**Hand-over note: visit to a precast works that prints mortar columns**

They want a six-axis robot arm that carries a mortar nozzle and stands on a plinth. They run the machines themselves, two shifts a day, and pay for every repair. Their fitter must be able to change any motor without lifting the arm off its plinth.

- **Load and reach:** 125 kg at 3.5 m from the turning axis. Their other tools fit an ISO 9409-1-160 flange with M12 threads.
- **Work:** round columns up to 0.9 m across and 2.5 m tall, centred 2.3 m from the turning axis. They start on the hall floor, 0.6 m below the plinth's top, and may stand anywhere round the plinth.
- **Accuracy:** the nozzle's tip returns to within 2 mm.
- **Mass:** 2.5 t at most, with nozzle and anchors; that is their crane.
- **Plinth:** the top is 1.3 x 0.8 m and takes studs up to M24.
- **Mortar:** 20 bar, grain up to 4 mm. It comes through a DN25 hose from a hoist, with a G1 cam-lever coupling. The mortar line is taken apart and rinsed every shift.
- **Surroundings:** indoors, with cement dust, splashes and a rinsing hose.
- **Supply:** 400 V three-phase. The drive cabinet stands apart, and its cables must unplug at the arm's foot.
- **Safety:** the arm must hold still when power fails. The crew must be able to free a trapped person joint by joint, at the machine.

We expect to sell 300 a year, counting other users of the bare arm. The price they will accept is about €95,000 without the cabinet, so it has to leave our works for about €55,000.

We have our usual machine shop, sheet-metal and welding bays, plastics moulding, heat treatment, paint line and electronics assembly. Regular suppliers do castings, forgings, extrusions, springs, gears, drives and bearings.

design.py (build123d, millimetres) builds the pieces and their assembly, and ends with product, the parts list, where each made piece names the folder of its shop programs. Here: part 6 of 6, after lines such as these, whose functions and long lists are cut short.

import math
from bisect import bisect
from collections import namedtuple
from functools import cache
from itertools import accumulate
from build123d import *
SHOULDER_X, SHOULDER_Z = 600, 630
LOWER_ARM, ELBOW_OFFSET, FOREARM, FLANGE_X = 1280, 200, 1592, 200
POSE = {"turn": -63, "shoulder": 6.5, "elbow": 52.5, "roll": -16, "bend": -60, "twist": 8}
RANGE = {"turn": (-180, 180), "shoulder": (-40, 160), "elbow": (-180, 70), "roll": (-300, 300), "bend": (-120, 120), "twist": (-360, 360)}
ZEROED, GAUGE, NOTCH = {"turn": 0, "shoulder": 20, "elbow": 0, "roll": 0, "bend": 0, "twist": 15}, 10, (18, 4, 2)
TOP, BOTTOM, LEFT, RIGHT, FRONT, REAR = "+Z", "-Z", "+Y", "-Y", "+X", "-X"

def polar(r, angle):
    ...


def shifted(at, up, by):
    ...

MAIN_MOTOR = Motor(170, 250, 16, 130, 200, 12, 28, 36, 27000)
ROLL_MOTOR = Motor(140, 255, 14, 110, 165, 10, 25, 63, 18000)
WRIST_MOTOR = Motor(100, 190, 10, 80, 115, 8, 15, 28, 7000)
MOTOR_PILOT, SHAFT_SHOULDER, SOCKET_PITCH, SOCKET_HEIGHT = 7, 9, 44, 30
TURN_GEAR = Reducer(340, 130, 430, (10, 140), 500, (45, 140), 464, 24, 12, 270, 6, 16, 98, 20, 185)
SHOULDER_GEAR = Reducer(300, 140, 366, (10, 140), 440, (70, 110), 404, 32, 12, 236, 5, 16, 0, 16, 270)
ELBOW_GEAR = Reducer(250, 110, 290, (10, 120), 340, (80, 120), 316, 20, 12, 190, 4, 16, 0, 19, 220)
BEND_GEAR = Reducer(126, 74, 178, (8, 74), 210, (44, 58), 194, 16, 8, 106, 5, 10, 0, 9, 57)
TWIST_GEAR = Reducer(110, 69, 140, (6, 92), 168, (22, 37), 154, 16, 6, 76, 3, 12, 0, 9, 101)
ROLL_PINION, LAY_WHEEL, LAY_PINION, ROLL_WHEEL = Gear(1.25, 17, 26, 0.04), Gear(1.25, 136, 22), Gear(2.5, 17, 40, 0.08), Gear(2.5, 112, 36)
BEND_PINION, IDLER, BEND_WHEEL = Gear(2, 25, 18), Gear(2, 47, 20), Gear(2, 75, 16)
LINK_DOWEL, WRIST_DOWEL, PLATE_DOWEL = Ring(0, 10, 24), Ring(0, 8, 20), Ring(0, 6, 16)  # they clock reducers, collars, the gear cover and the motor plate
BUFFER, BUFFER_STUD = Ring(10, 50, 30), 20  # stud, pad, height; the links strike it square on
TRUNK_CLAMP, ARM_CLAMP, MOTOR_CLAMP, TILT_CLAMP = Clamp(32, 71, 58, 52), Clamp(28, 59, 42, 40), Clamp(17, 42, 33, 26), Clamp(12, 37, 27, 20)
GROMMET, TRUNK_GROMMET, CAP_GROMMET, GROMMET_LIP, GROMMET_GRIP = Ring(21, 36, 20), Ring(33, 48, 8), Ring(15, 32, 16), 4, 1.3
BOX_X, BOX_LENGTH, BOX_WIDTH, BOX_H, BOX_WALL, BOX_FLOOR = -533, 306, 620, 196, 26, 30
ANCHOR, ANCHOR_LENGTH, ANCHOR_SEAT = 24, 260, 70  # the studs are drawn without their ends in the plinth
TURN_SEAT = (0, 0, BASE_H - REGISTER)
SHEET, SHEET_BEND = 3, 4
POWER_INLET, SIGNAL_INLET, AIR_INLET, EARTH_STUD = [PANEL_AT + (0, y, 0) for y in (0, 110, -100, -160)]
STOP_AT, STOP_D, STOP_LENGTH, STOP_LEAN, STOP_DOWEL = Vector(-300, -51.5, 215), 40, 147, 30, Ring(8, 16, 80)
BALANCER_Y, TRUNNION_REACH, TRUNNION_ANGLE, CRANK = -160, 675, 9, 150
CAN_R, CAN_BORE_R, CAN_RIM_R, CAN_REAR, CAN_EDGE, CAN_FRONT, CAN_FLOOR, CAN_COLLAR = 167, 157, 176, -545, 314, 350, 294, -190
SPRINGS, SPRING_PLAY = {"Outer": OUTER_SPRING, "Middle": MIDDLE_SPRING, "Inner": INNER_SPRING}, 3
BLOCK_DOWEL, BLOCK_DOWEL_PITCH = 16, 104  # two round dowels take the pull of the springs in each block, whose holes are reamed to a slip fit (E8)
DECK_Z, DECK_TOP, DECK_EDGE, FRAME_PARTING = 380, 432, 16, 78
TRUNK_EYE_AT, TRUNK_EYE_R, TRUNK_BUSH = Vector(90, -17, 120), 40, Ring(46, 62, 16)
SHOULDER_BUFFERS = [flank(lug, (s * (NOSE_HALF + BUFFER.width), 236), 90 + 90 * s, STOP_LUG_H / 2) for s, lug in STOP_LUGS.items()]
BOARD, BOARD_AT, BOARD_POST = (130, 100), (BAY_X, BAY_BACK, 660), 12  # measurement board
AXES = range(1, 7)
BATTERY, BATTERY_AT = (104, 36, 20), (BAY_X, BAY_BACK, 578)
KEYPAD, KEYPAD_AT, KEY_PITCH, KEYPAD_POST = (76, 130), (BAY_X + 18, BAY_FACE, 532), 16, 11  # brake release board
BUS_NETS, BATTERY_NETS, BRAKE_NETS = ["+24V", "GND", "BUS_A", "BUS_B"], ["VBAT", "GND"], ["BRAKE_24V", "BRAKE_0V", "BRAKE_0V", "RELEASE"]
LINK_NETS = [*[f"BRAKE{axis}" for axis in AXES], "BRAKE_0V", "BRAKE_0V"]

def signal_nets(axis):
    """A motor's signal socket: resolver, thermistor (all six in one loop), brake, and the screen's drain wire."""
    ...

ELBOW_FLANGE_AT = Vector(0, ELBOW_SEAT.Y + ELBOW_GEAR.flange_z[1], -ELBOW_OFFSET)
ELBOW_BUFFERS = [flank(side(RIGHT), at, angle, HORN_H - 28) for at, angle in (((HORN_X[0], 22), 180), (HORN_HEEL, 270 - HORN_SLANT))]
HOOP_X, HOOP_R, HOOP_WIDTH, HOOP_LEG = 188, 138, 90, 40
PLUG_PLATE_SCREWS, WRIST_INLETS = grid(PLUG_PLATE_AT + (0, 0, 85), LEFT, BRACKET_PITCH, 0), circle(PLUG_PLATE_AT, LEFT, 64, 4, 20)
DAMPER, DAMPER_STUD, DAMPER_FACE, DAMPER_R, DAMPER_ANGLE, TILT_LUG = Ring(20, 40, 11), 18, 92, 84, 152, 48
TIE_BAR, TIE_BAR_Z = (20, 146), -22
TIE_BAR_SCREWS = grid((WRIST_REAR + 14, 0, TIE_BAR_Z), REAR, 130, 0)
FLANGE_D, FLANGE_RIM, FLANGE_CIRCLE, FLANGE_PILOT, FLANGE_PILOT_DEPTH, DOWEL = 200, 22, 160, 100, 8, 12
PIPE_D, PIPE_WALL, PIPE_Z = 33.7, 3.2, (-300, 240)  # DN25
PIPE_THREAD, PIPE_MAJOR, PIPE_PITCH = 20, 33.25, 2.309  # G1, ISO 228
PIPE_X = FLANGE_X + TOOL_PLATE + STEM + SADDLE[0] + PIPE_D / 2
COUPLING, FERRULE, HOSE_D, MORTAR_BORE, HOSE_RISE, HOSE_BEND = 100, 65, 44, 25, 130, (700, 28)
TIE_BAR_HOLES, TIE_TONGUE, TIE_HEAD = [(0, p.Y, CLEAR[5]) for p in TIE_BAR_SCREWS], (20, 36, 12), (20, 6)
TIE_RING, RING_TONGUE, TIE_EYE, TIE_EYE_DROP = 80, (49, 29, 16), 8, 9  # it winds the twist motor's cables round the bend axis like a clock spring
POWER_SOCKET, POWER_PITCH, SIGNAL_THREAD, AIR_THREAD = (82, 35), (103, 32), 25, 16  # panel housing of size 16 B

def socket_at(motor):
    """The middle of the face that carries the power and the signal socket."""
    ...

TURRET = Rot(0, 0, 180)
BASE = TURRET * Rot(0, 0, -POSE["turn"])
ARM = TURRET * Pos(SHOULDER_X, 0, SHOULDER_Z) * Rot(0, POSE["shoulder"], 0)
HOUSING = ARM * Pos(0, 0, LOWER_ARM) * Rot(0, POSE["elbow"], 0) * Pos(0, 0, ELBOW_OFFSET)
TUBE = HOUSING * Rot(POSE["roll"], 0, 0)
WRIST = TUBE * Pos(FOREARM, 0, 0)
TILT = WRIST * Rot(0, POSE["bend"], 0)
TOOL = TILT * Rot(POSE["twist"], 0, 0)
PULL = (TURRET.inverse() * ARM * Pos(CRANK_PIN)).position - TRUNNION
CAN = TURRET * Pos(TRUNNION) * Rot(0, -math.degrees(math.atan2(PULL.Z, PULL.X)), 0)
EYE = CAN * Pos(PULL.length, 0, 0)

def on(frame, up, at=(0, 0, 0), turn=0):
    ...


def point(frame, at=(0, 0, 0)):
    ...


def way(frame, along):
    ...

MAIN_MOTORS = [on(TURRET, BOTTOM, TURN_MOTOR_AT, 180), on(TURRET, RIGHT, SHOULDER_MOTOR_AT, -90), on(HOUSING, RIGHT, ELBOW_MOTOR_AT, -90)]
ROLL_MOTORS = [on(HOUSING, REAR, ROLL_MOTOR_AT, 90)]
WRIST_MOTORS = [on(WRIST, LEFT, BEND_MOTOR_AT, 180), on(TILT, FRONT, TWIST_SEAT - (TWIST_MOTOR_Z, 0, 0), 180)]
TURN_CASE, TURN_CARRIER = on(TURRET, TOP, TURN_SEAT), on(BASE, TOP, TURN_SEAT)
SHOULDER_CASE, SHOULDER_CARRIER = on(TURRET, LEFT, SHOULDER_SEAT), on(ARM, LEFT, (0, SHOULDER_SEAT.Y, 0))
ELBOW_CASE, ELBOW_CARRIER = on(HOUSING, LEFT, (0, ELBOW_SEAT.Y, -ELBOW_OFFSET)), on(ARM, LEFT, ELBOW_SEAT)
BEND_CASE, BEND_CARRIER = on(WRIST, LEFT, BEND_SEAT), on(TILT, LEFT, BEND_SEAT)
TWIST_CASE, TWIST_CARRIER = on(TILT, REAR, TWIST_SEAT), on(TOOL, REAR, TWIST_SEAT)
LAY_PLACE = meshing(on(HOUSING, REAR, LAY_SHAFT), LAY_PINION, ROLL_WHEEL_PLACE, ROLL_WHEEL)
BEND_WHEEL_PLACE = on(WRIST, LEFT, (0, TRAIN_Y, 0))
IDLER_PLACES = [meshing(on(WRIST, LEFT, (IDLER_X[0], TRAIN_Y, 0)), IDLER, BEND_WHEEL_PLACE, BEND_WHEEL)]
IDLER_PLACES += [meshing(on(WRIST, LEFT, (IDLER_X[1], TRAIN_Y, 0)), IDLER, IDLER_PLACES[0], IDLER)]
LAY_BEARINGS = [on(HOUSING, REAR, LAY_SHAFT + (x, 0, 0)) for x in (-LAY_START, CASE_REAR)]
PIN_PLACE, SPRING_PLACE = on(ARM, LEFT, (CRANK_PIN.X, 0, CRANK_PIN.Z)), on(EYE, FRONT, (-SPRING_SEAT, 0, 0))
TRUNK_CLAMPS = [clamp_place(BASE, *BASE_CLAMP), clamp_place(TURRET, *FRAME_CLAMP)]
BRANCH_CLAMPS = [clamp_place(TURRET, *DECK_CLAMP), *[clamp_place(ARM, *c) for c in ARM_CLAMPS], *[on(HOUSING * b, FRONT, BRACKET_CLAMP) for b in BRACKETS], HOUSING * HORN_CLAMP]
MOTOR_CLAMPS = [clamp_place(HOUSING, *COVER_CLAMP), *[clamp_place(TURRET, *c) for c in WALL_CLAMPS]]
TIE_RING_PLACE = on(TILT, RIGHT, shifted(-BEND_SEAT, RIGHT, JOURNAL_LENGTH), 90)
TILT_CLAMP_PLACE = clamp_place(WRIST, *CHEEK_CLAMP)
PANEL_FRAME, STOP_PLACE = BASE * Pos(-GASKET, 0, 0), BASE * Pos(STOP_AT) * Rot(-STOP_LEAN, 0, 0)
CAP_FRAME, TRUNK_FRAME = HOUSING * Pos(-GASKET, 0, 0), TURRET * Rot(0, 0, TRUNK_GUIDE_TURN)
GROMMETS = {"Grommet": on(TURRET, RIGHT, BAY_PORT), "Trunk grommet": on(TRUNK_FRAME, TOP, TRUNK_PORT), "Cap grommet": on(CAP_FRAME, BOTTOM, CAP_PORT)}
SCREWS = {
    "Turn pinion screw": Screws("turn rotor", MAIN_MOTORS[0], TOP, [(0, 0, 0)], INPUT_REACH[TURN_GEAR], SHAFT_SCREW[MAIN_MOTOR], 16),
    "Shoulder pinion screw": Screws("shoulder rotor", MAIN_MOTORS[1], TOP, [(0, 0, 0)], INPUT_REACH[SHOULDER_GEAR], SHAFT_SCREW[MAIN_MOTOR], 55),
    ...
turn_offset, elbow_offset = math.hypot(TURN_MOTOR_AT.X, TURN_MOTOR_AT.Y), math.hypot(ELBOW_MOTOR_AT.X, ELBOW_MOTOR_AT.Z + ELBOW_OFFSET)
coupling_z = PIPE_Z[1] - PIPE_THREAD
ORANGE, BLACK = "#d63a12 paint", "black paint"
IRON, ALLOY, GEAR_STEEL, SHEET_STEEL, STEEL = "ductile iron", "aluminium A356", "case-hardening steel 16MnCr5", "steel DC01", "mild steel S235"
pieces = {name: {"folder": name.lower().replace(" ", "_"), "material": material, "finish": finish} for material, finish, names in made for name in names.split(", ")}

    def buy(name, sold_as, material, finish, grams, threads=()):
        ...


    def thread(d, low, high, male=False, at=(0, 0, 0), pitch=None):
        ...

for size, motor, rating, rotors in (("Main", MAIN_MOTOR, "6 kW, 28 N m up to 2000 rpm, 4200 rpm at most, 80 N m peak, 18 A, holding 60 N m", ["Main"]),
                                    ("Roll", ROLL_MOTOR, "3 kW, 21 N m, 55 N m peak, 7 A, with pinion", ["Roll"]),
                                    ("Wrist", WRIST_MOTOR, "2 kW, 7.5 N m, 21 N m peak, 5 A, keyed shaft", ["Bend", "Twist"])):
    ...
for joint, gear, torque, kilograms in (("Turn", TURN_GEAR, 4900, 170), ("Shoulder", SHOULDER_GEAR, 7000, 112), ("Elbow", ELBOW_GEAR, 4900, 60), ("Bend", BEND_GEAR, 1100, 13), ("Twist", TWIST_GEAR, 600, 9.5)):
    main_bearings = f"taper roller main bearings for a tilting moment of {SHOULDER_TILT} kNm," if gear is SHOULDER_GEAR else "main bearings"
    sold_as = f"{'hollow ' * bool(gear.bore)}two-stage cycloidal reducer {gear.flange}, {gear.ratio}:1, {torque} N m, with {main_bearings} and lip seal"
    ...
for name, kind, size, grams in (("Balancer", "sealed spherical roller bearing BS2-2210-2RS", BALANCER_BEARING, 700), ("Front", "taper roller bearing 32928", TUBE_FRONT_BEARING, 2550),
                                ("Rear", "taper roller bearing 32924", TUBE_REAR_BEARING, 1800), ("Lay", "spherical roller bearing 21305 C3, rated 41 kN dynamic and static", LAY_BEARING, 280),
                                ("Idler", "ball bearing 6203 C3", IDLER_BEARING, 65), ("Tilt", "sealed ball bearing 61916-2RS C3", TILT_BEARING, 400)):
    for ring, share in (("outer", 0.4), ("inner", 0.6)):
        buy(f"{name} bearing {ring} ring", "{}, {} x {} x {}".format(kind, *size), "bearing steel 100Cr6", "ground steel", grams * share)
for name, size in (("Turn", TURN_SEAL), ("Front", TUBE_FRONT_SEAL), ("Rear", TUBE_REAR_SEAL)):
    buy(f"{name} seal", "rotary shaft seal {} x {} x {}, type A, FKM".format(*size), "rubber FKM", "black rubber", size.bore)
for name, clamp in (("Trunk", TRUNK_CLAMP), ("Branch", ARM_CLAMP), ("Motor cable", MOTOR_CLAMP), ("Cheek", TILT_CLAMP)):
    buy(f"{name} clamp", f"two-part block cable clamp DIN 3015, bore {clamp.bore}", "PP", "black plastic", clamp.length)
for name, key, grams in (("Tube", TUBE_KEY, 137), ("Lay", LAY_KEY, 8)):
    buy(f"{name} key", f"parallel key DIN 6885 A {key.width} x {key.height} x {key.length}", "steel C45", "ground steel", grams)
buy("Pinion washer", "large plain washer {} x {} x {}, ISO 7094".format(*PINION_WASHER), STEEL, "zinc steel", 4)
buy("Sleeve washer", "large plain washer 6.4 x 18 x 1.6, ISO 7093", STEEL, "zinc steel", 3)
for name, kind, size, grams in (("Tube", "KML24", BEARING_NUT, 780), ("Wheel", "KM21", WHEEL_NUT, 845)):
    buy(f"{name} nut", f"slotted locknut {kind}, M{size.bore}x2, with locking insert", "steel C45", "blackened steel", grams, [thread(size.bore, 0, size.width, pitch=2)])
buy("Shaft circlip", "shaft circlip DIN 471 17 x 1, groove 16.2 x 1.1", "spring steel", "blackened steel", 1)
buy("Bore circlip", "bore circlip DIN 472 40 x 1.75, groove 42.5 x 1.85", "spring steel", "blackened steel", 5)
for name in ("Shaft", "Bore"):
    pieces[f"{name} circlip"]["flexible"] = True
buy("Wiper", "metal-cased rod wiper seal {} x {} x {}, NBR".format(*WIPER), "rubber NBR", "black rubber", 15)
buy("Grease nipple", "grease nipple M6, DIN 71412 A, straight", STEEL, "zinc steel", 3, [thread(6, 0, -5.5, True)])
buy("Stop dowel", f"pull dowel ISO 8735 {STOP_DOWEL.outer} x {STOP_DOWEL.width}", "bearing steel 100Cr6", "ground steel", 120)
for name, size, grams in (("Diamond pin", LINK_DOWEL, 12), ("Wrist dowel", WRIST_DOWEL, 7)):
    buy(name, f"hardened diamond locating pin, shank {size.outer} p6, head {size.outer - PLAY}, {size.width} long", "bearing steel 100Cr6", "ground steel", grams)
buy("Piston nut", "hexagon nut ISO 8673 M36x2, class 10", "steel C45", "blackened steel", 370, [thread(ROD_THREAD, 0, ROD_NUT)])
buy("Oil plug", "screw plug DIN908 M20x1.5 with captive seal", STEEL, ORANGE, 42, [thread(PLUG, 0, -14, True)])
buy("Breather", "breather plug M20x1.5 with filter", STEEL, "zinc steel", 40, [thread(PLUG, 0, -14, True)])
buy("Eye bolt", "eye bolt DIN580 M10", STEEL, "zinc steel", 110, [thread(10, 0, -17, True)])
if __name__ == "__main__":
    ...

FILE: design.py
    buy("Buffer", "stop buffer 50 x 30, polyurethane 95 Shore A on a steel plate, stud M10 x 20", "TPU", "black rubber", 120, [thread(BUFFER.bore, 0, -BUFFER_STUD, True)])
    buy("Damper", "stop damper 40 x 11, headed steel pin M20x1.5, class 10.9, with a polyurethane sleeve", "alloy steel 42CrMo4", "black rubber", 110, [thread(DAMPER.bore, 0, -DAMPER_STUD, True)])
    buy("Board post", "male-female hexagon standoff M3 x 12 + 6", "brass C360", "brass", 3, [thread(3, 0, -6, True), thread(3, BOARD_POST, BOARD_POST - 7)])
    buy("Clinch standoff", f"blind self-clinching standoff M3 x {KEYPAD_POST + SHEET}", STEEL, "zinc steel", 1, [thread(3, KEYPAD_POST + SHEET, KEYPAD_POST + SHEET - 7)])
    buy("Battery", "lithium backup battery pack 7.2 V, primary cells with protection fuse and lead", "ABS", "black plastic", 120)
    for name, size, grams in zip(GROMMETS, (GROMMET, TRUNK_GROMMET, CAP_GROMMET), (23, 50, 18)):
        buy(name, f"split rubber sealing grommet {size.bore} x {size.outer}", "rubber NBR", "black rubber", grams)
    buy("Trunk bush", f"push-in nylon cable bushing with rounded bore, {TRUNK_BUSH.bore} x {TRUNK_BUSH.outer}", "PA6", "black plastic", 25)
    buy("Gauge plug", f"push-in rubber blanking plug for a {GAUGE} mm hole", "rubber NBR", "black rubber", 1)
    buy("Power socket", "modular heavy-duty panel socket, size 16 B, 500 V, 12 crimp contacts of 40 A and 20 of 16 A", "aluminium A380", "grey paint", 260)
    for name, contacts in (("Signal", 17), ("Wrist power", 6), ("Wrist signal", 12)):
        buy(f"{name} socket", f"M23 panel socket, {contacts} contacts, M25x1.5", "brass C360", "nickel", 70, [thread(SIGNAL_THREAD, 0, -14, True, pitch=1.5)])
    for name in ("Signal", "Wrist"):
        buy(f"{name} socket nut", "hex lock nut M25x1.5", "brass C360", "nickel", 9, [thread(SIGNAL_THREAD, 0, 3.5, pitch=1.5)])
    buy("Air bulkhead", "push-in bulkhead fitting for 8 mm hose, M16x1.5", "brass C360", "nickel", 35, [thread(AIR_THREAD, 0, -14, True, pitch=1.5)])
    buy("Air bulkhead nut", "hex lock nut M16x1.5", "brass C360", "nickel", 3, [thread(AIR_THREAD, 0, 2.8, pitch=1.5)])
    buy("Mortar coupling", "cam-lever mortar coupling DN25, G1, with tail and ferrule", "cast steel", "zinc steel", 1400, [thread(PIPE_MAJOR, 0, PIPE_THREAD, pitch=PIPE_PITCH)])
    buy("Mortar hose", "mortar hose DN25, 40 bar", "rubber NR", "#5b5955 plastic", 800)
    pieces.update({name: {"bought": f"ISO4762 M{s.d}x{s.length}"} for name, s in SCREWS.items()})
    for name in ("Turn ring", "Shoulder ring", "Collar", "Wrist", "Lid", "Gear cover", "Cap", "Board cover", "Block", "Twist ring",
                 "Turn motor", "Shoulder motor", "Elbow motor", "Roll motor", "Left cover", "Right cover"):
        pieces[f"{name} screw"]["finish"] = ORANGE
    pieces.update({"Anchor stud": {"bought": f"ROD M{ANCHOR}x{ANCHOR_LENGTH}"}, "Anchor washer": {"bought": f"ISO7089 M{ANCHOR}"}, "Anchor nut": {"bought": f"ISO4032 M{ANCHOR}"},
                   "Earth nut": {"bought": "ISO4032 M6"}, "Socket nut": {"bought": "ISO4032 M4"}, "Block dowel": {"bought": f"ISO2338 {BLOCK_DOWEL}x{2 * BLOCK_DOWEL}"}, "Tool dowel": {"bought": f"ISO2338 {DOWEL}x20"},
                   **{f"{name} dowel": {"bought": f"ISO2338 {size.outer}x{size.width}"} for name, size in (("Link", LINK_DOWEL), ("Plate", PLATE_DOWEL))}})

    for name in ("Anchor stud", "Anchor washer", "Anchor nut", "Tool screw"):
        pieces[name]["finish"] = "zinc steel"

    def copies(names):
        """Copies from a list such as "Frame, Buffer-2, Grommet*2"."""
        found = []
        for name in names.split(", "):
            piece, _, count = name.partition("*")
            found += [name] if name[-1].isdigit() and not count else [f"{piece}-{k + 1}" for k in range(int(count or 1))]
        return found

    def screw_copies(name):
        return copies(f"{name}*{len(SCREWS[name].at)}")

    def motor_copies(size, k):
        return [f"{size} motor {part}-{k}" for part in ("housing", "stator", "brake", "resolver", "cover", "sockets", "seal")] + [f"{size} motor bearing-{2 * k - i}" for i in (0, 1)]

    def case(joint):
        return f"{joint} reducer case, {joint} reducer bearing*2, {joint} reducer seal" + {"Turn": ", Turn reducer plug", "Twist": ", Twist reducer plug*2"}.get(joint, "")

    def carrier(joint):
        return f"{joint} reducer carrier, {joint} reducer disc*2, {joint} reducer planet*3"

    def reducer(joint, gear=None):
        return f"{case(joint)}, {carrier(joint)}" + (f", {joint} reducer {gear} gear" if gear else "")

    bodies = {
        "base": copies("Base"), "stop pin": copies("Stop pin"),
        "turret": copies("Frame, Sleeve cap, Trunk grommet, Trunk guide, Trunk bush, Turn seal, Motor guard, Cover gasket, Board cover, Key membrane, Button guard, Button*6, Block dowel*4, Brake board, Clinch standoff*4, Measurement board, Board post*4, Battery, "
                         "Grommet, Motor cable clamp-2, Motor cable clamp-3, Buffer*2, Bearing block*2, Balancer bearing outer ring*2, Main motor O-ring*2, Oil plug*4, Trunk clamp-2, Branch clamp-1")
        + motor_copies("Main", 1) + motor_copies("Main", 2),
        "balancer": copies("Balancer housing, Balancer lid, Breather, Rod guide, Wiper, Grease nipple, Outer spring, Middle spring, Inner spring, Balancer bearing inner ring*2"),
        "pull rod": copies("Pull rod, Piston, Spring guide, Piston nut, Rod eye, Balancer bearing outer ring-3"),
        "lower arm": copies("Lower arm, Shoulder output O-ring, Elbow cover, Crank pin, Pin spacer, Balancer bearing inner ring-3, Branch clamp-2, Branch clamp-3, Diamond pin-2, Diamond pin-3"),
        "arm housing": copies("Arm housing, Buffer-3, Buffer-4, Diamond pin-4, Link dowel-1, Gear cover, Lay sleeve*2, Cap gasket, Rear cap, Cap grommet, Hose hoop, Cable bracket*2, Eye bolt*2, Lay bearing outer ring*2, "
                              "Front bearing outer ring, Rear bearing outer ring, Front seal, Rear seal, Main motor O-ring-3, Roll motor O-ring, Oil plug-5, Oil plug-6, Oil plug-7, Oil plug-8, Oil plug-11, "
                              "Plug plate, Wrist power socket*2, Wrist signal socket*2, Wrist socket nut*4, "
                              "Branch clamp-4, Branch clamp-5, Branch clamp-6, Motor cable clamp-1") + motor_copies("Main", 3) + motor_copies("Roll", 1),
        "forearm": copies("Forearm tube, Roll wheel, Tube key, Tube nut, Wheel nut, Front bearing inner ring, Rear bearing inner ring, Extender, Eye bolt-3, Wrist housing, Wrist cover*2, Tie bar, "
                          "Link dowel-2, Link dowel-3, Damper*2, Gauge plug, Oil plug-9, Oil plug-10, "
                          "Wrist gasket*2, Motor plate, Plate dowel, Idler pin*2, Shaft circlip*2, Idler bearing inner ring*2, Tilt bearing outer ring, Wrist motor O-ring-1, Cheek clamp") + motor_copies("Wrist", 1),
        "tilt housing": copies("Tilt housing, Hood gasket, Motor hood, Wrist dowel-1, Bend output O-ring, Tilt journal, Tie ring, Tilt bearing inner ring, Wrist motor O-ring-2") + motor_copies("Wrist", 2),
        "flange": copies("Tool flange, Wrist dowel-2, Tool dowel, Tool plate, Stem, Stay, Saddle, Nozzle pipe, Mortar coupling, Mortar hose"),
        "turn rotor": copies("Main motor rotor-1, Turn reducer input gear"), "turn centre gear": copies("Turn reducer centre gear"),
        "shoulder rotor": copies("Main motor rotor-2, Shoulder reducer input gear"),
        "elbow rotor": copies("Main motor rotor-3, Elbow reducer input gear"), "elbow centre gear": copies("Elbow reducer centre gear"),
        "roll rotor": copies("Roll motor rotor"), "lay shaft": copies("Lay shaft, Lay wheel, Lay key, Lay bearing inner ring*2"),
        "bend rotor": copies("Bend motor rotor, Bend pinion, Pinion washer"), "front idler": copies("Idler-1, Idler bearing outer ring-1, Bore circlip-1"), "rear idler": copies("Idler-2, Idler bearing outer ring-2, Bore circlip-2"),
        "bend input": copies("Bend reducer input gear, Bend wheel, Shaft circlip-3"), "twist rotor": copies("Twist motor rotor, Twist reducer input gear")}
    for joint, outer, inner in (("Turn", "turret", "base"), ("Shoulder", "turret", "lower arm"), ("Elbow", "arm housing", "lower arm"), ("Bend", "forearm", "tilt housing"), ("Twist", "tilt housing", "flange")):
        bodies[outer] += copies(f"{case(joint)}, {joint} case O-ring")
        bodies[inner] += copies(carrier(joint))
    for name, s in SCREWS.items():
        bodies[s.body] += screw_copies(name)

    def hinge(name, parent, child, place, axis=TOP):
        limits = {"range": [end - POSE[name] for end in RANGE[name]]} if name in RANGE else {}
        return {"name": name, "type": "hinge", "on": parent, "moves": child, "at": point(place), "axis": way(place, axis), **limits}

    def eye_distance(lean):
        return math.sqrt(TRUNNION_REACH ** 2 + CRANK ** 2 - 2 * TRUNNION_REACH * CRANK * math.cos(math.radians(lean)))

    # The ranges are the controller's. Just past them the turn meets its stop pin, shoulder and elbow their buffers, and the bend its dampers.
    # The balancer's stroke is set by its crank.
    joints = [hinge("turn", "base", "turret", TURRET * Pos(*TURN_SEAT)), hinge("shoulder", "turret", "lower arm", ARM, LEFT),
              hinge("elbow", "lower arm", "arm housing", ARM * Pos(0, 0, LOWER_ARM), LEFT), hinge("roll", "arm housing", "forearm", HOUSING, FRONT),
              hinge("bend", "forearm", "tilt housing", WRIST, LEFT), hinge("twist", "tilt housing", "flange", TILT * Pos(FLANGE_X, 0, 0), FRONT),
              hinge("balancer swing", "turret", "balancer", CAN, LEFT), {**hinge("stop pin", "base", "stop pin", STOP_PLACE, FRONT), "range": [0, 2 * STOP_LEAN]},
              {"name": "balancer stroke", "type": "slide", "on": "balancer", "moves": "pull rod", "at": point(CAN, (CAN_FRONT, 0, 0)), "axis": way(CAN, FRONT),
               "range": [eye_distance(0) - PULL.length - 1, eye_distance(RANGE["shoulder"][1]) - PULL.length + 1]}]
    joints += [hinge(name, parent, name, place) for name, parent, place in (
        ("turn rotor", "turret", MAIN_MOTORS[0]), ("turn centre gear", "turret", TURRET * Pos(0, 0, DECK_Z)), ("shoulder rotor", "turret", MAIN_MOTORS[1]),
        ("elbow rotor", "arm housing", MAIN_MOTORS[2]), ("elbow centre gear", "arm housing", on(HOUSING, LEFT, ELBOW_FLANGE_AT)), ("roll rotor", "arm housing", ROLL_MOTORS[0]),
        ("lay shaft", "arm housing", LAY_BEARINGS[0]), ("bend rotor", "forearm", WRIST_MOTORS[0]), ("front idler", "forearm", IDLER_PLACES[0]), ("rear idler", "forearm", IDLER_PLACES[1]),
        ("bend input", "forearm", BEND_WHEEL_PLACE), ("twist rotor", "tilt housing", WRIST_MOTORS[1]))]

    def couple(follows, drive, ratio, names):
        return {"follows": follows, "drive": drive, "ratio": ratio, "between": copies(names), **({"unit": True} if "reducer" in names else {})}

    turn_stage, elbow_stage = turn_offset / TURN_GEAR.sun - 1, elbow_offset / ELBOW_GEAR.sun - 1
    couples = [couple("turn centre gear", "turn", -TURN_GEAR.ratio / turn_stage, "Turn reducer centre gear, Turn reducer carrier"),
               couple("turn rotor", "turn centre gear", turn_stage, "Turn reducer input gear, Turn reducer centre gear"),
               couple("shoulder rotor", "shoulder", -SHOULDER_GEAR.ratio, "Shoulder reducer input gear, Shoulder reducer carrier"),
               couple("elbow centre gear", "elbow", -ELBOW_GEAR.ratio / elbow_stage, "Elbow reducer centre gear, Elbow reducer carrier"),
               couple("elbow rotor", "elbow centre gear", elbow_stage, "Elbow reducer input gear, Elbow reducer centre gear"),
               couple("lay shaft", "roll", ROLL_WHEEL.teeth / LAY_PINION.teeth, "Lay shaft, Roll wheel"),
               couple("roll rotor", "lay shaft", -LAY_WHEEL.teeth / ROLL_PINION.teeth, "Roll motor rotor, Lay wheel"),
               couple("bend input", "bend", BEND_GEAR.ratio, "Bend reducer input gear, Bend reducer carrier"),
               couple("front idler", "bend input", -BEND_WHEEL.teeth / IDLER.teeth, "Idler-1, Bend wheel"), couple("rear idler", "front idler", -1, "Idler-2, Idler-1"),
               couple("bend rotor", "rear idler", -IDLER.teeth / BEND_PINION.teeth, "Bend pinion, Idler-2"),
               couple("twist rotor", "twist", TWIST_GEAR.ratio, "Twist reducer input gear, Twist reducer carrier")]

    pressed = ["Turn seal, Frame", "Sleeve cap, Frame", "Grommet, Frame", "Trunk grommet, Sleeve cap", "Trunk bush, Trunk guide", "Cap grommet, Rear cap", "Gauge plug, Wrist housing",
               "Spring guide, Piston", "Front seal, Arm housing", "Rear seal, Gear cover", "Wiper, Rod guide",
               "Lay wheel, Lay shaft", "Roll wheel, Forearm tube",
               "Tool dowel, Tool flange", "Stop dowel, Base", "Wrist dowel-1, Tilt housing", "Wrist dowel-2, Tool flange", "Plate dowel, Wrist housing",
               "Balancer bearing outer ring-3, Rod eye", "Balancer bearing inner ring-3, Crank pin",
               "Front bearing outer ring, Arm housing", "Rear bearing outer ring, Arm housing", "Front bearing inner ring, Forearm tube", "Rear bearing inner ring, Forearm tube",
               "Tilt bearing outer ring, Wrist housing", *[f"Clinch standoff-{k}, Board cover" for k in (1, 2, 3, 4)]]
    pressed += [f"Block dowel-{k}, Frame" for k in (1, 2, 3, 4)]
    pressed += [f"Diamond pin-{k}, {host}" for k, host in enumerate(("Base", "Lower arm", "Lower arm", "Arm housing"), 1)]
    pressed += [f"Link dowel-{k}, {host}" for k, host in enumerate(("Arm housing", "Forearm tube", "Extender"), 1)]
    for k in (1, 2):
        pressed += [f"Balancer bearing inner ring-{k}, Balancer housing", f"Lay bearing inner ring-{k}, Lay shaft",
                    f"Idler bearing outer ring-{k}, Idler-{k}", f"Idler pin-{k}, Wrist housing"]
    pressed += [f"{joint} reducer seal, {joint} reducer case" for joint in ("Turn", "Shoulder", "Elbow", "Bend", "Twist")]
    pressed += [f"{size} motor seal-{k + 1}, {size} motor housing-{k + 1}" for size, places in (("Main", MAIN_MOTORS), ("Roll", ROLL_MOTORS), ("Wrist", WRIST_MOTORS)) for k in range(len(places))]
    welded = ["Stem, Tool plate", "Stay, Tool plate", "Saddle, Stem", "Saddle, Stay", "Nozzle pipe, Saddle"]  # MAG fillet welds
    joins = [[*copies(pair), "press"] for pair in pressed] + [[*copies(pair), "weld"] for pair in welded] + [[*copies("Mortar hose, Mortar coupling"), "crimp"]]
    snapped = ["Shaft circlip-3, Bend reducer input gear", *[pair for k in (1, 2) for pair in (f"Shaft circlip-{k}, Idler pin-{k}", f"Bore circlip-{k}, Idler-{k}")]]
    joins += [[*copies(pair), "snap"] for pair in snapped]
    # The bend wheel slides over its key by hand, as the reducer's bearings take no press; anaerobic retaining compound fills the play
    joins += [[*copies("Bend wheel, Bend reducer input gear"), "glue"]]

    def put(names, frame=None, up=None, travel=60):
        listed = names if isinstance(names, list) else [names] if names[0] == "@" else copies(names)
        return {"put": listed, **({"from": way(frame, up), "travel": travel} if up else {})}

    def drive(name):
        return put(screw_copies(name), SCREWS[name].frame, SCREWS[name].up, SCREWS[name].length + 2)

    def singly(step):
        return [{**step, "put": [name]} for name in step["put"]]

    def fit(names, screw, travel=60):
        """A piece, brought in from the side of its screws, and then the screws."""
        return [put(names, SCREWS[screw].frame, SCREWS[screw].up, travel), drive(screw)]

    def group(name, *steps):
        return {"group": name, "steps": list(steps)}

    def bearing(name, k=1):
        return f"{name} bearing outer ring-{k}, {name} bearing inner ring-{k}"

    def motor_group(joint, size, k, place, rotor):
        pinion = ([] if joint == "Roll" else [put("Bend pinion", place, TOP), *fit("Pinion washer", "Bend pinion screw")] if joint == "Bend"
                  else fit(f"{joint} reducer input gear", f"{joint} pinion screw"))
        return group(f"{joint} motor", put(motor_copies(size, k) + copies(rotor)), put(f"{size} motor O-ring-{k}", place, TOP, 80), *pinion)

    def reducer_group(joint, place, end, gear=None):
        output = [put(f"{joint} output O-ring", place, BOTTOM)] if f"{joint} output O-ring" in pieces else []
        return group(f"{joint} reducer", put(reducer(joint, gear)), put(f"{joint} case O-ring", place, end, 80), *output)

    # All gears run in oil, with a plug to fill and one to drain; the gear cover and the bend motor's plate are bedded on flange sealant.
    # A press holds the piston in against its springs until the eye is on. An M20 screw in the breather's place then pushes the rod out to meet the crank pin, or to free it.
    # The base stands on trestles until its bottom plate is on. Each harness is laid in the open clamps, which are then screwed shut.
    # The trunk is threaded through the sleeve cap and the guide's eye with its crimp contacts loose; they click into the power socket afterwards.
    order = [
        put("Base"), put("Diamond pin-1", BASE, TOP), put("Stop pin", STOP_PLACE, TOP, 100), put("Stop dowel", BASE, REAR, 90),
        reducer_group("Turn", TURN_CASE, TOP, "centre"),
        group("turret", put("Frame"), put("Block dowel*4", TURRET, TOP), put("Sleeve cap", TURRET, BOTTOM), put("Turn seal", TURRET, BOTTOM), *fit("@Turn reducer", "Turn ring screw", 100)),
        put("@turret", BASE, TOP), drive("Base bolt"), put("Cable sleeve", BASE, BOTTOM, 450), *fit("Sleeve washer*3", "Sleeve screw", 200),
        group("trunk guide", put("Trunk guide"), put("Trunk bush", TRUNK_FRAME, LEFT)), put("@trunk guide", BASE, BOTTOM, 450), drive("Trunk guide screw"),
        motor_group("Turn", "Main", 1, MAIN_MOTORS[0], "Main motor rotor-1"), *fit("@Turn motor", "Turn motor screw", 100),
        put("Oil plug*2", TURRET, TOP), put("Oil plug-3, Oil plug-4", TURRET, LEFT),
        reducer_group("Shoulder", SHOULDER_CASE, TOP),
        group("lower arm", put("Lower arm"), put("Diamond pin-2, Diamond pin-3", ARM, LEFT), *fit("@Shoulder reducer", "Shoulder bolt")),
        put("@lower arm", TURRET, RIGHT, 150), drive("Shoulder ring screw"), *[put(f"Buffer-{k}", TURRET * place, TOP, 35) for k, place in enumerate(SHOULDER_BUFFERS, 1)],
        motor_group("Shoulder", "Main", 2, MAIN_MOTORS[1], "Main motor rotor-2"), *fit("@Shoulder motor", "Shoulder motor screw", 100),
        group("piston", put("Pull rod"), put("Piston", CAN, REAR, 100), put("Piston nut", CAN, REAR), put("Spring guide", CAN, FRONT, 950)),
        group("eye", put("Rod eye"), put(bearing("Balancer", 3), CAN, LEFT)),
        group("balancer", put("Balancer housing"), *fit("Rod guide", "Guide screw", 170), put("Wiper", CAN, FRONT), put("Grease nipple", CAN, TOP),
              put("Outer spring, Middle spring, Inner spring", CAN, REAR, 880), put("@piston", CAN, REAR, 1050),
              put("@eye", CAN, FRONT), *fit("Balancer lid", "Lid screw"), put("Breather", CAN, REAR),
              put(bearing("Balancer", 1), CAN, LEFT), put(bearing("Balancer", 2), CAN, RIGHT), put("Bearing block-1", CAN, LEFT), put("Bearing block-2", CAN, RIGHT)),
        put("Pin spacer", ARM, RIGHT, 150), {"put": ["@balancer"], "path": [[0, 0, BLOCK_DOWEL + 1], way(TURRET, (-240, 0, 50)), [0, 0, 400]]}, drive("Block screw"),
        *fit("Crank pin", "Pin screw", 200),
        group("lay shaft", put("Lay shaft"), put("Lay key", LAY_PLACE, FRONT), put("Lay wheel", HOUSING, FRONT), put(bearing("Lay", 1), HOUSING, FRONT)),
        group("gear cover", put("Gear cover"), put("Rear seal", HOUSING, FRONT), *fit("Lay sleeve-2", "Rear sleeve screw"), put("Oil plug-8", HOUSING, REAR)),
        reducer_group("Elbow", ELBOW_CASE, TOP, "centre"),
        group("upper arm", put("Arm housing"), *fit("Lay sleeve-1", "Front sleeve screw", 150),
              put(bearing("Front"), HOUSING, FRONT), put("Front seal", HOUSING, FRONT), put("Forearm tube", HOUSING, FRONT, 620),
              put(bearing("Rear"), HOUSING, REAR, 160), put("Tube nut", HOUSING, REAR, 130), {"put": ["Tube key-1"], "path": [way(TUBE, (0, 0, 15)), way(TUBE, (-130, 0, 0))]},
              put("@lay shaft", HOUSING, REAR, 150), put("Roll wheel", HOUSING, REAR, 130), put("Wheel nut", HOUSING, REAR), put(bearing("Lay", 2), HOUSING, REAR), put("Oil plug-11", HOUSING, FRONT),
              put("Diamond pin-4, Link dowel-1", HOUSING, REAR), *fit("@gear cover", "Gear cover screw"), *fit("@Elbow reducer", "Elbow ring screw", 130),
              put("Oil plug-5, Oil plug-6, Oil plug-7", HOUSING, LEFT, 150), put("Eye bolt*2", HOUSING, TOP), put("Hose hoop", HOUSING, TOP, 200), drive("Left hoop screw"), drive("Right hoop screw"),
              *[put(f"Buffer-{k}", HOUSING * place, TOP, 35) for k, place in enumerate(ELBOW_BUFFERS, 3)]),
        put("@upper arm", ARM, LEFT, 120), drive("Elbow bolt"), *fit("Cable bracket-2", "Hose bracket screw"),
        motor_group("Elbow", "Main", 3, MAIN_MOTORS[2], "Main motor rotor-3"), *fit("@Elbow motor", "Elbow motor screw", 200),
        group("plug plate", put("Plug plate"), put("Wrist power socket*2, Wrist signal socket*2", HOUSING, RIGHT), put("Wrist socket nut*4", HOUSING, LEFT)), *fit("@plug plate", "Plug plate screw", 20),
        motor_group("Roll", "Roll", 1, ROLL_MOTORS[0], "Roll motor rotor"), put("@Roll motor", HOUSING, FRONT, 70), *singly(put(screw_copies("Roll motor screw"), HOUSING, FRONT, ROLL_MOTOR.length + 30)),
        put("Link dowel-2", TUBE, FRONT), put("Extender", TUBE, FRONT), *singly(drive("Collar screw")), put("Link dowel-3", TUBE, FRONT), put("Eye bolt-3", TUBE, BOTTOM),
        motor_group("Twist", "Wrist", 2, WRIST_MOTORS[1], "Twist motor rotor"),
        group("twist drive", put(reducer("Twist")), put("Twist case O-ring", TWIST_CASE, TOP, 80), *fit("@Twist motor", "Twist motor screw")),

        group("tilt", put("Tilt housing"), *fit("@twist drive", "Twist ring screw", 260), put("Wrist dowel-1", TILT, LEFT)),
        motor_group("Bend", "Wrist", 1, WRIST_MOTORS[0], "Bend motor rotor"), group("bend drive", put("Motor plate"), *fit("@Bend motor", "Bend motor screw")),
        *[group(f"idler {k}", put(f"Idler-{k}"), put(bearing("Idler", k), WRIST, LEFT), put(f"Bore circlip-{k}", WRIST, LEFT)) for k in (1, 2)],
        reducer_group("Bend", BEND_CASE, BOTTOM, "input"), group("flange", put("Tool flange"), put("Wrist dowel-2", TOOL, REAR)),
        group("wrist", put("Wrist housing"), put("Idler pin*2, Plate dowel, Damper*2", WRIST, LEFT), put("Oil plug-9, Oil plug-10", WRIST, BOTTOM), put("Gauge plug", WRIST, RIGHT),
              put("@tilt", WRIST, FRONT, 300), put(bearing("Tilt"), WRIST, RIGHT, 80), put("Tilt journal", WRIST, RIGHT, 100), *fit("Tie ring", "Journal screw"),
              *fit("@Bend reducer", "Bend ring screw", 100), drive("Bend bolt"), put("Bend wheel", WRIST, LEFT),
              *fit("@bend drive", "Motor plate screw", 280), put("@idler 1", WRIST, LEFT), put("@idler 2", WRIST, LEFT), put("Shaft circlip*3", WRIST, LEFT),
              put("Wrist gasket-1", WRIST, LEFT), *fit("Wrist cover-1", "Left cover screw"),
              *fit("Tie bar", "Tie bar screw"), *fit("Cheek clamp", "Cheek clamp screw"), put("Hood gasket", TILT, REAR, 90), *fit("Motor hood", "Hood screw", 90),
              *fit("@flange", "Flange bolt")),
        put("Cap gasket", HOUSING, REAR), *fit("Rear cap", "Cap screw"),
        put("@wrist", TUBE, FRONT), *singly(drive("Wrist screw")), put("Cap grommet", HOUSING, BOTTOM, 25), *fit("Motor cable clamp-1", "Cover clamp screw"),
        put("Board post*4", TURRET, LEFT, 160), *fit("Measurement board", "Board screw", 160), *fit("Battery", "Battery screw", 160),
        group("panel", put("Connector panel"), *fit("Power socket", "Socket screw"), put("Signal socket, Air bulkhead", BASE, REAR), drive("Earth screw"),
              put("Signal socket nut, Air bulkhead nut, Earth nut, Socket nut*4", BASE, FRONT)),
        put("Grommet", TURRET, RIGHT, 30), put("Trunk grommet", TURRET, TOP, 20), *fit("Trunk clamp-1", "Base clamp screw", 180), *fit("Trunk clamp-2", "Frame clamp screw"),
        *fit("Motor cable clamp-2", "Upper wall clamp screw"), *fit("Motor cable clamp-3", "Lower wall clamp screw"),
        group("elbow bracket", put("Cable bracket-1"), *fit("Branch clamp-4", "Elbow clamp screw")), put("@elbow bracket", HOUSING, LEFT, 100),
        put(screw_copies("Bracket screw"), HOUSING, LEFT, 350),
        *[step for k, name in ((1, "Deck"), (2, "Lower"), (3, "Upper"), (5, "Hose"), (6, "Horn")) for step in fit(f"Branch clamp-{k}", f"{name} clamp screw")],
        *fit("Bottom plate", "Bottom plate screw"), put("Panel gasket", BASE, REAR), *fit("@panel", "Panel screw"), put("Box gasket", BASE, TOP), *fit("Box lid", "Box screw"),
        group("board cover", put("Board cover"), put("Clinch standoff*4", TURRET, LEFT), *fit("Brake board", "Brake board screw"),
              put("Key membrane", TURRET, LEFT), put("Button*6", TURRET, LEFT), *fit("Button guard", "Button guard screw")),
        put("Cover gasket", TURRET, LEFT), *fit("@board cover", "Board cover screw"), *fit("Motor guard", "Guard screw", 100),
        *fit("Elbow cover", "Elbow cover screw"), put("Wrist gasket-2", WRIST, RIGHT), *fit("Wrist cover-2", "Right cover screw"),
        put("Anchor stud*8", BASE, TOP, ANCHOR_SEAT + 2), *singly(put("Anchor washer*8", BASE, TOP, 195)), *singly(put("Anchor nut*8", BASE, TOP, 190)),
        group("nozzle", put("Tool plate"), put("Stem, Stay", TOOL, FRONT), put("Saddle", TOOL, FRONT), put("Nozzle pipe", TOOL, FRONT)),
        put("Tool dowel", TOOL, FRONT), *fit("@nozzle", "Tool screw"), put("Mortar coupling", TOOL, TOP), put("Mortar hose", TOOL, TOP, 80)]

    # Supply, from the cabinet through the base's sockets: six 400 V drive outputs (18, 18, 18, 7, 5 and 5 A), each on its own screened torsion cable;
    # 24 V 0.5 A and RS-485 to the measurement board, which reads each motor's resolver and thermistor; 24 V 4 A and, in a cable of its own, the release line to the brake board.
    # The stop circuit opens two contactors in the cabinet, which cut the drives and the release line, so that all six brakes close.
    def clamped(copy, place, clamp):
        return {"by": copy, "at": point(place, (0, 0, clamp.height / 2)), "along": way(place, FRONT)}

    def breakout(frame, at, along):
        return {"at": point(frame, at), "along": way(frame, along)}

    def sealed(name, size):
        return {"by": f"{name}-1", "at": point(GROMMETS[name], (0, 0, (GROMMET_LIP - size.width) / 2)), "along": way(GROMMETS[name], TOP)}

    def inlet(copy, kind, at, depth, **rating):
        return {"on": "Connector panel-1", "drawn": copy, "by": kind, "at": point(PANEL_FRAME, shifted(at, FRONT, depth - SHEET)), "out": way(BASE, FRONT), **rating}

    def round_hoop(x, r, angle):
        return Vector(HOOP_X + x, *polar(HOOP_R + SHEET + r, angle))

    def hoop_tie(x, r, angle):
        return {"tie": "Hose hoop-1", **breakout(HOUSING, round_hoop(x, r, angle), (0, *polar(1, angle + 90)))}

    def run(start, length, end, frame=None, *points, cover=None):
        via = [start, length, *[point(frame, p) for p in points], end]
        return {"via": via, "cover": cover} if cover else via

    ends = {"power": inlet("Power socket-1", "heavy-duty 32", POWER_INLET, 24, amps=40, mm2=6, fitted_in_place=True), "signal": inlet("Signal socket-1", "M23 17", SIGNAL_INLET, 14),
            "air": {"on": "Air bulkhead-1", "by": "fitting", "at": point(PANEL_FRAME, shifted(AIR_INLET, FRONT, 14 - SHEET)), "out": way(BASE, FRONT)},
            "earth": {"on": "Earth screw-1", "by": "ring M6", "at": point(PANEL_FRAME, shifted(EARTH_STUD, TOP, 5.5)), "out": way(BASE, TOP), "row": way(BASE, FRONT)},
            "bus": {"board": "Measurement board-1", "ref": "J7"}, "brake supply": {"board": "Brake board-1", "ref": "J1"},
            **{name: {"by": "open", "body": "arm housing", "at": point(HOUSING, at), "out": way(HOUSING, out)}
               for name, at, out in (("tool signals", (255, -165, 120), (-0.7, 0.7, 0)), ("tool air", (275, -130, 140), (-0.7, 0.7, 0)))}}
    COLOURS = "white brown green yellow grey pink blue red black violet clear".split()
    cables = [{"kind": "4x0.25 screened robot cable", "from": "signal", "to": "bus",
               "cores": [[net, str(k), str(k), colour, 0.5 if k < 3 else 0.05] for k, (net, colour) in enumerate(zip(BUS_NETS, COLOURS), 1)]},
              *[{"kind": "2x0.75 robot cable", "from": "power", "to": "brake supply", "cores": [[BRAKE_NETS[k - 1], str(24 + k), str(k), colour, 4] for k, colour in zip(pins, COLOURS)]}
                for pins in ((1, 2), (4, 3))],
              {"kind": "8x0.14 screened robot cable", "from": "signal", "to": "tool signals", "cores": [[f"TOOL{k}", str(4 + k), str(k), COLOURS[k - 1], 0.25] for k in range(1, 9)]},
              {"kind": "PU hose 8x5", "d": 8, "from": "air", "to": "tool air"}]
    motors = [*[("Main", k, MAIN_MOTOR, place, 4, 18) for k, place in enumerate(MAIN_MOTORS, 1)], ("Roll", 1, ROLL_MOTOR, ROLL_MOTORS[0], 1.5, 7),
              *[("Wrist", k, WRIST_MOTOR, place, 0.75, 5) for k, place in enumerate(WRIST_MOTORS, 1)]]

    def motor_cables(axis, section, amps, power, signal, first_pin=0):
        phases = [(f"U{axis}", "black", amps), (f"V{axis}", "brown", amps), (f"W{axis}", "grey", amps), ("PE", "green-yellow", 0)]
        return [{"kind": f"4x{section} screened torsion robot cable 600 V", "from": power, "to": f"motor {axis}",
                 "cores": [[net, str(first_pin + pin), str(pin), colour, load] for pin, (net, colour, load) in enumerate(phases, 1)]},
                {"kind": "11x0.14 screened robot cable, twisted pairs", "from": signal, "to": f"feedback {axis}",
                 "cores": [[net, str(pin), str(pin), colour, 0.75 if "BRAKE" in net else 0.05] for pin, (net, colour) in enumerate(zip(signal_nets(axis), COLOURS), 1)]}]

    wrist_ends, wrist_cables = {}, []
    for axis, (size, k, motor, place, section, amps) in zip(AXES, motors):
        exits = {1: {"exit": way(place, BOTTOM)}, 2: {"exit": way(place, TOP)}}.get(axis, {})
        for name, use, large, small, s, at in (("motor", "power", "M23 6", "Mini-Fit 2x2", 1, WRIST_INLETS[:2]), ("feedback", "signal", "M23 12", "Micro-Fit 2x6", -1, WRIST_INLETS[2:])):
            plug = {"on": f"{size} motor sockets-{k}", "out": way(place, FRONT), "row": way(place, LEFT if exits else TOP), "keyed": "numbered sleeves", **exits}
            if motor is WRIST_MOTOR:
                socket = f"Wrist {use} socket-{k}"
                ends[f"{name} {axis}"] = {"on": "Plug plate-1", "drawn": socket, "by": large, "at": point(HOUSING, shifted(at[k - 1], LEFT, 14)), "out": way(HOUSING, LEFT),
                                          "fitted_in_place": True, "keyed": "numbered sleeves"}
                wrist_ends[f"{use} {axis}"] = {"on": socket, "by": large, "at": point(HOUSING, shifted(at[k - 1], RIGHT, 12)), "out": way(HOUSING, RIGHT), "keyed": "numbered sleeves"}
                wrist_ends[f"{name} {axis}"] = {**plug, "by": small, "at": point(place, socket_at(motor) + (0, s * 8, 0))}
            else:
                ends[f"{name} {axis}"] = {**plug, "by": large, "at": point(place, socket_at(motor) + (0, s * SOCKET_PITCH / 2, 0))}
        ends[f"board {axis}"] = {"board": "Measurement board-1", "ref": f"J{axis}", "keyed": "numbered sleeves"}
        cables += motor_cables(axis, section, amps, "power", f"board {axis}", 4 * (axis - 1))
        if motor is WRIST_MOTOR:
            wrist_cables += motor_cables(axis, section, amps, f"power {axis}", f"signal {axis}")
    holds = {**{f"trunk {k}": clamped(f"Trunk clamp-{k}", place, TRUNK_CLAMP) for k, place in enumerate(TRUNK_CLAMPS, 1)},
             **{f"arm {k}": clamped(f"Branch clamp-{k}", place, ARM_CLAMP) for k, place in enumerate(BRANCH_CLAMPS, 1)},
             **{f"clamp {k}": clamped(f"Motor cable clamp-{k}", MOTOR_CLAMPS[k - 1], MOTOR_CLAMP) for k in (2, 3)},
             "sleeve cap": sealed("Trunk grommet", TRUNK_GROMMET), "bay port": sealed("Grommet", GROMMET),
             "base": breakout(BASE, (-500, 0, BOX_FLOOR + TRUNK_CLAMP.height / 2), FRONT), "frame": breakout(TURRET, (155, -4, 513), (1, -0.16, -0.12)), "bay": breakout(TURRET, (305, 122, 580), TOP),
             "conduit": breakout(MOTOR_CLAMPS[1], (-42, 0, MOTOR_CLAMP.height / 2), REAR), "turn": breakout(TURRET, (-130, 177, 740), (-0.4, 0, -0.9)), "shoulder": breakout(TURRET, (480, 245, 425), (0.95, 0.2, 0.2)),
             "elbow": breakout(HOUSING, (-5, 85, -300), (0, 0.6, -0.8)), "tool": breakout(HOUSING, (175, 52, -478), FRONT),
             "hoop 1": hoop_tie(-30, 14, 50), "hoop 2": hoop_tie(-30, 14, 110), "hoop 3": hoop_tie(30, 4.5, 50), "hoop 4": hoop_tie(30, 4.5, 110)}
    # In the bell the trunk lies in a rising coil round the turn's axis, which winds and unwinds like a clock spring.
    trunk_coil = [(150, 225, 42), (124, 270, 38), (124, 315, 42), (124, 0, 53), (124, 45, 65), (122, 90, 76), (113, 135, 88), (102, 180, 100), (93, 225, 111)]
    trunk_rise = [point(BASE.inverse() * TRUNK_FRAME, p) for p in (TRUNK_EYE_AT, (80, 25, 128), (40, 48, 155), (0, 18, 200), (-15, 0, 280))]
    runs = [run("power", 175, "base", cover="ties"), run("signal", 225, "base"), run("air", 220, "base"), run("earth", 275, "base", BASE, (-630, -120, 130)), run("base", 45, "trunk 1"),
            run("trunk 1", 1620, "sleeve cap", BASE, (-300, -20, 55), *[(*polar(r, angle), z) for r, angle, z in trunk_coil], *trunk_rise),
            run("sleeve cap", 180, "trunk 2", cover="shrink"), run("trunk 2", 43, "frame"),
            run("frame", 192, "bay port", TURRET, (245, -38, 512), cover="shrink"), run("bay port", 121, "bay", cover="ties"), run("bay", 135, "bus"), run("bay", 53, "brake supply"),
            *[run("bay", length, f"board {axis}") for axis, length in zip(AXES, (175, 155, 150, 140, 145, 135))],
            run("frame", 490, "clamp 2", TURRET, (270, -5, 570), (285, -5, 700), (215, 30, 800)), run("clamp 2", 42, "conduit"),
            run("conduit", 257, "turn", TURRET, (-60, 140, 800), cover="conduit 21"), run("turn", 122, "motor 1"), run("turn", 125, "feedback 1"),
            run("frame", 117, "clamp 3"), run("clamp 3", 560, "shoulder", TURRET, (350, -4, 435), (368, -2, 365), (395, 75, 322), (400, 180, 365), cover="red sleeve"),
            run("shoulder", 235, "motor 2"), run("shoulder", 200, "feedback 2"),
            run("frame", 225, "arm 1", TURRET, (220, -70, 475), cover="sleeve"), run("arm 1", 790, "arm 2", TURRET, (270, -340, 460), (470, -370, 540), (590, -355, 690), cover="sleeve"),
            run("arm 2", 795, "arm 3", ARM, (0, -335, 400), (0, -285, 600), (0, -350, 800), cover="sleeve"),
            run("arm 3", 950, "arm 6", ARM, (0, -440, 1150), (60, -540, 1300), (220, -540, 1340), (350, -400, 1260), cover="sleeve"),
            run("arm 6", 650, "arm 4", HOUSING, (258, -110, -100), (255, -30, -145), (235, 45, -150), (170, 92, -130), (80, 90, -112), cover="sleeve"), run("arm 4", 109, "elbow", cover="sleeve"),
            run("elbow", 370, "motor 3", HOUSING, (40, 160, -440)), run("elbow", 275, "feedback 3", HOUSING, (40, 150, -420)),
            run("elbow", 235, "motor 4", HOUSING, (-5, 175, -345)), run("elbow", 230, "feedback 4", HOUSING, (-5, 160, -325)),
            *[run("elbow", length, name, HOUSING, (5, 115, -385)) for name, length in (("motor 5", 205), ("motor 6", 235), ("feedback 5", 210), ("feedback 6", 210))],
            run("elbow", 325, "arm 5", HOUSING, (-25, 150, -420), (30, 90, -490), cover="conduit 21"), run("arm 5", 55, "tool", cover="conduit 21"),
            run("tool", 780, "hoop 1", HOUSING, (325, 100, -360), (230, 165, -60), cover="conduit 21"),
            run("hoop 1", 170, "hoop 2", HOUSING, round_hoop(-30, 15, 80), cover="conduit 21"), run("hoop 2", 160, "tool signals", cover="conduit 21"),
            run("tool", 1005, "hoop 3", HOUSING, (380, 85, -500), (480, 100, -410), (400, 135, -250), (250, 160, -20), cover="sleeve"),
            run("hoop 3", 160, "hoop 4", HOUSING, round_hoop(30, 6, 80), cover="sleeve"), run("hoop 4", 105, "tool air", cover="sleeve")]
    wrist_holds = {"plate": breakout(HOUSING, (-70, -135, -435), REAR), "cover": clamped("Motor cable clamp-1", MOTOR_CLAMPS[0], MOTOR_CLAMP), "cap": sealed("Cap grommet", CAP_GROMMET),
                   "bar": {"tie": "Tie bar-1", **breakout(WRIST, (TIE_BAR_SCREWS[0].X - 20, 0, TIE_BAR_Z + TIE_TONGUE[0] + 8), FRONT)}, "wrist": breakout(WRIST, (-490, 0, 5), FRONT),
                   "cheek": clamped("Cheek clamp-1", TILT_CLAMP_PLACE, TILT_CLAMP), "ring": {"tie": "Tie ring-1", **breakout(TIE_RING_PLACE, (RING_TONGUE[0] + 7, 0, RING_TONGUE[1] - 2.5), RIGHT)}}
    wrist_runs = [*[run(name, length, "plate") for name, length in (("power 5", 170), ("power 6", 135), ("signal 5", 110), ("signal 6", 155))],
                  run("plate", 490, "cover", HOUSING, (-200, -90, -410), (-330, -20, -300), cover="sleeve"),
                  run("cover", 91, "cap", cover="shrink"), run("cap", 1530, "bar", HOUSING, (-320, 0, 0), (400, 0, 0)), run("bar", 58, "wrist"),
                  *[run("wrist", length, name, WRIST, (-420, -60, 0)) for name, length in (("motor 5", 270), ("feedback 5", 260))],
                  run("wrist", 360, "cheek", WRIST, (-400, -55, 30), (-340, -95, 35), (-270, -120, 15)),
                  run("cheek", 565, "ring", WRIST, (-70, -126, 60), (0, -126, 85), (78, -128, 30), (58, -132, -58), (-20, -138, -76), (-62, -142, -20)),
                  *[run("ring", 390, name, TILT, (38, -150, 32), (22, -142, 0), (5, -100, 0), (-40, -56, 0), (-130, -56, 0)) for name in ("motor 6", "feedback 6")]]
    for place in (*[wrist_ends[f"{name} {axis}"] for name in ("motor", "feedback") for axis in (5, 6)], wrist_holds["bar"], wrist_holds["ring"]):
        place["after"] = "Tie bar screw-1"
    harnesses = [
        {"name": "Wrist", "after": "Wrist screw-12", "ends": wrist_ends, "holds": wrist_holds, "runs": wrist_runs, "cables": wrist_cables},
        {"name": "Manipulator", "after": "Battery screw-1", "ends": ends, "holds": holds, "runs": runs, "cables": cables, "wires": [["PE", "power.29", "earth.1", "4 mm2 green-yellow"]]},
        {"name": "Brake link", "after": "Battery screw-1", "ends": {"a": {"board": "Measurement board-1", "ref": "J8"}, "b": {"board": "Brake board-1", "ref": "J2"}},
         "runs": [run("a", 165, "b", TURRET, (225, 125, 560), cover="ties")],
         "wires": [[net, f"a.{pin}", f"b.{pin}", f"AWG22 {colour}", 0.75 if pin in AXES else 2] for pin, (net, colour) in enumerate(zip(LINK_NETS, COLOURS), 1)]},
        {"name": "Battery lead", "after": "Battery screw-1", "runs": [run("cell", 60, "board")],
         "ends": {"cell": {"on": "Battery-1", "by": "lead", "at": point(TURRET, Vector(BATTERY_AT) + (-44, BATTERY[2], 0)), "out": way(TURRET, LEFT)},
                  "board": {"board": "Measurement board-1", "ref": "J9"}},
         "wires": [[net, f"cell.{pin}", f"board.{pin}", f"AWG24 {colour}", 0.05] for pin, (net, colour) in enumerate(zip(BATTERY_NETS, ("red", "black")), 1)]}]

    def printing_at(x, y, z, heading):
        tool = Pos(x, y, z) * Rot(0, 0, heading) * Pos(-PIPE_X, 0, -PIPE_Z[0])
        centre, upper_arm = tool.position, math.hypot(FOREARM, ELBOW_OFFSET)
        out, up = math.hypot(centre.X, centre.Y) - SHOULDER_X, centre.Z - SHOULDER_Z
        span = math.hypot(out, up)
        turn = math.degrees(math.atan2(centre.Y, centre.X))
        shoulder = math.degrees(math.atan2(out, up) - math.acos((LOWER_ARM ** 2 + span ** 2 - upper_arm ** 2) / (2 * LOWER_ARM * span)))
        elbow = math.degrees(math.acos((span ** 2 - LOWER_ARM ** 2 - upper_arm ** 2) / (2 * LOWER_ARM * upper_arm)) - math.atan2(FOREARM, ELBOW_OFFSET))
        (ax, ay, az), (bx, *_), (cx, *_) = (way(Rot(0, -shoulder - elbow, 0) * Rot(0, 0, heading - turn), along) for along in (FRONT, LEFT, TOP))
        angles = (turn + POSE["turn"], shoulder, elbow, *map(math.degrees, (math.atan2(-ay, az), -math.acos(ax), math.atan2(-bx, -cx))))
        return {name: round(angle - POSE[name], 1) for name, angle in zip(POSE, angles)}

    course = [printing_at(2300 + u, v, 12, 0) for u, v in (polar(450, 180 - 30 * k) for k in range(13))]
    show = [{"move": printing_at(-900, 2000, 500, 114), "seconds": 1.2}, {"move": printing_at(800, -2100, 500, -70), "seconds": 1.8}, {"move": course[0], "seconds": 1},
            *[{"move": move, "seconds": 0.25, "steady": True} for move in course[1:]], {"move": dict.fromkeys(POSE, 0), "seconds": 0.6}]

    product = {
        "name": "Six-axis shelf robot, 125 kg at 3.5 m, with a mortar printing nozzle",
        "yearly": 300,
        "pieces": pieces, "bodies": bodies, "joins": joins, "joints": joints, "couples": couples,
        "followers": [{"joint": "stop pin", "between": copies("Stop pin, Frame"), "pushed": True}],
        "loops": [{"between": ["pull rod", "lower arm"], "at": point(EYE), "axis": way(EYE, LEFT)}],
        "springs": [{"copy": f"{name} spring-1", "from": ["pull rod", point(SPRING_PLACE, (0, 0, spring.step))], "to": ["balancer", point(CAN, (CAN_FLOOR + spring.pocket, 0, 0))]}
                    for name, spring in SPRINGS.items()],
        # Motor torque times ratio at 80% for the cycloidal stages and 95% for the spur gears, within the reducers' ratings.
        # The rated torque holds up to a motor's rated speed; the top speeds are for short moves.
        # Of 14.1 kN m at full reach and load the balancer takes 9.3. It leaves the shoulder 5.9 kN m at the worst lean: 27.2 N m at the motor.
        "drives": [{"joint": joint, "by": copies(by), "rated": rated, "peak": peak, "speed": speed, "brake": True} for joint, by, rated, peak, speed in (
            ("turn", "Main motor stator-1, Main motor rotor-1", 4100, 11800, 110), ("shoulder", "Main motor stator-2, Main motor rotor-2", 6000, 17200, 90),
            ("elbow", "Main motor stator-3, Main motor rotor-3", 4900, 12200, 90), ("roll", "Roll motor stator, Roll motor rotor", 1050, 2700, 150),
            ("bend", "Wrist motor stator-1, Bend motor rotor", 1020, 2700, 120), ("twist", "Wrist motor stator-2, Twist motor rotor", 600, 1500, 235))],
        "tools": [{"on": "Tool flange-1", "at": point(TOOL, (FLANGE_X, 0, 0)), "payload_kg": 125}],
        "harnesses": harnesses, "order": order, "show": show,
        "stands": False, "mounted": copies("Base, Anchor stud*8"),
        "spec": {"grams": 2270000, "volts": 400, "mates": [["Tool flange-1", f"PCD {FLANGE_CIRCLE}"]],
                 "loads": [{"on": "Tool flange-1", "newtons": 1230}],
                 "flows": [{"of": "mortar", "bar": 20, "in": point(TOOL, (PIPE_X, 0, coupling_z + COUPLING)), "out": point(TOOL, (PIPE_X, 0, PIPE_Z[0] + 5)), "bore": 20}]}}
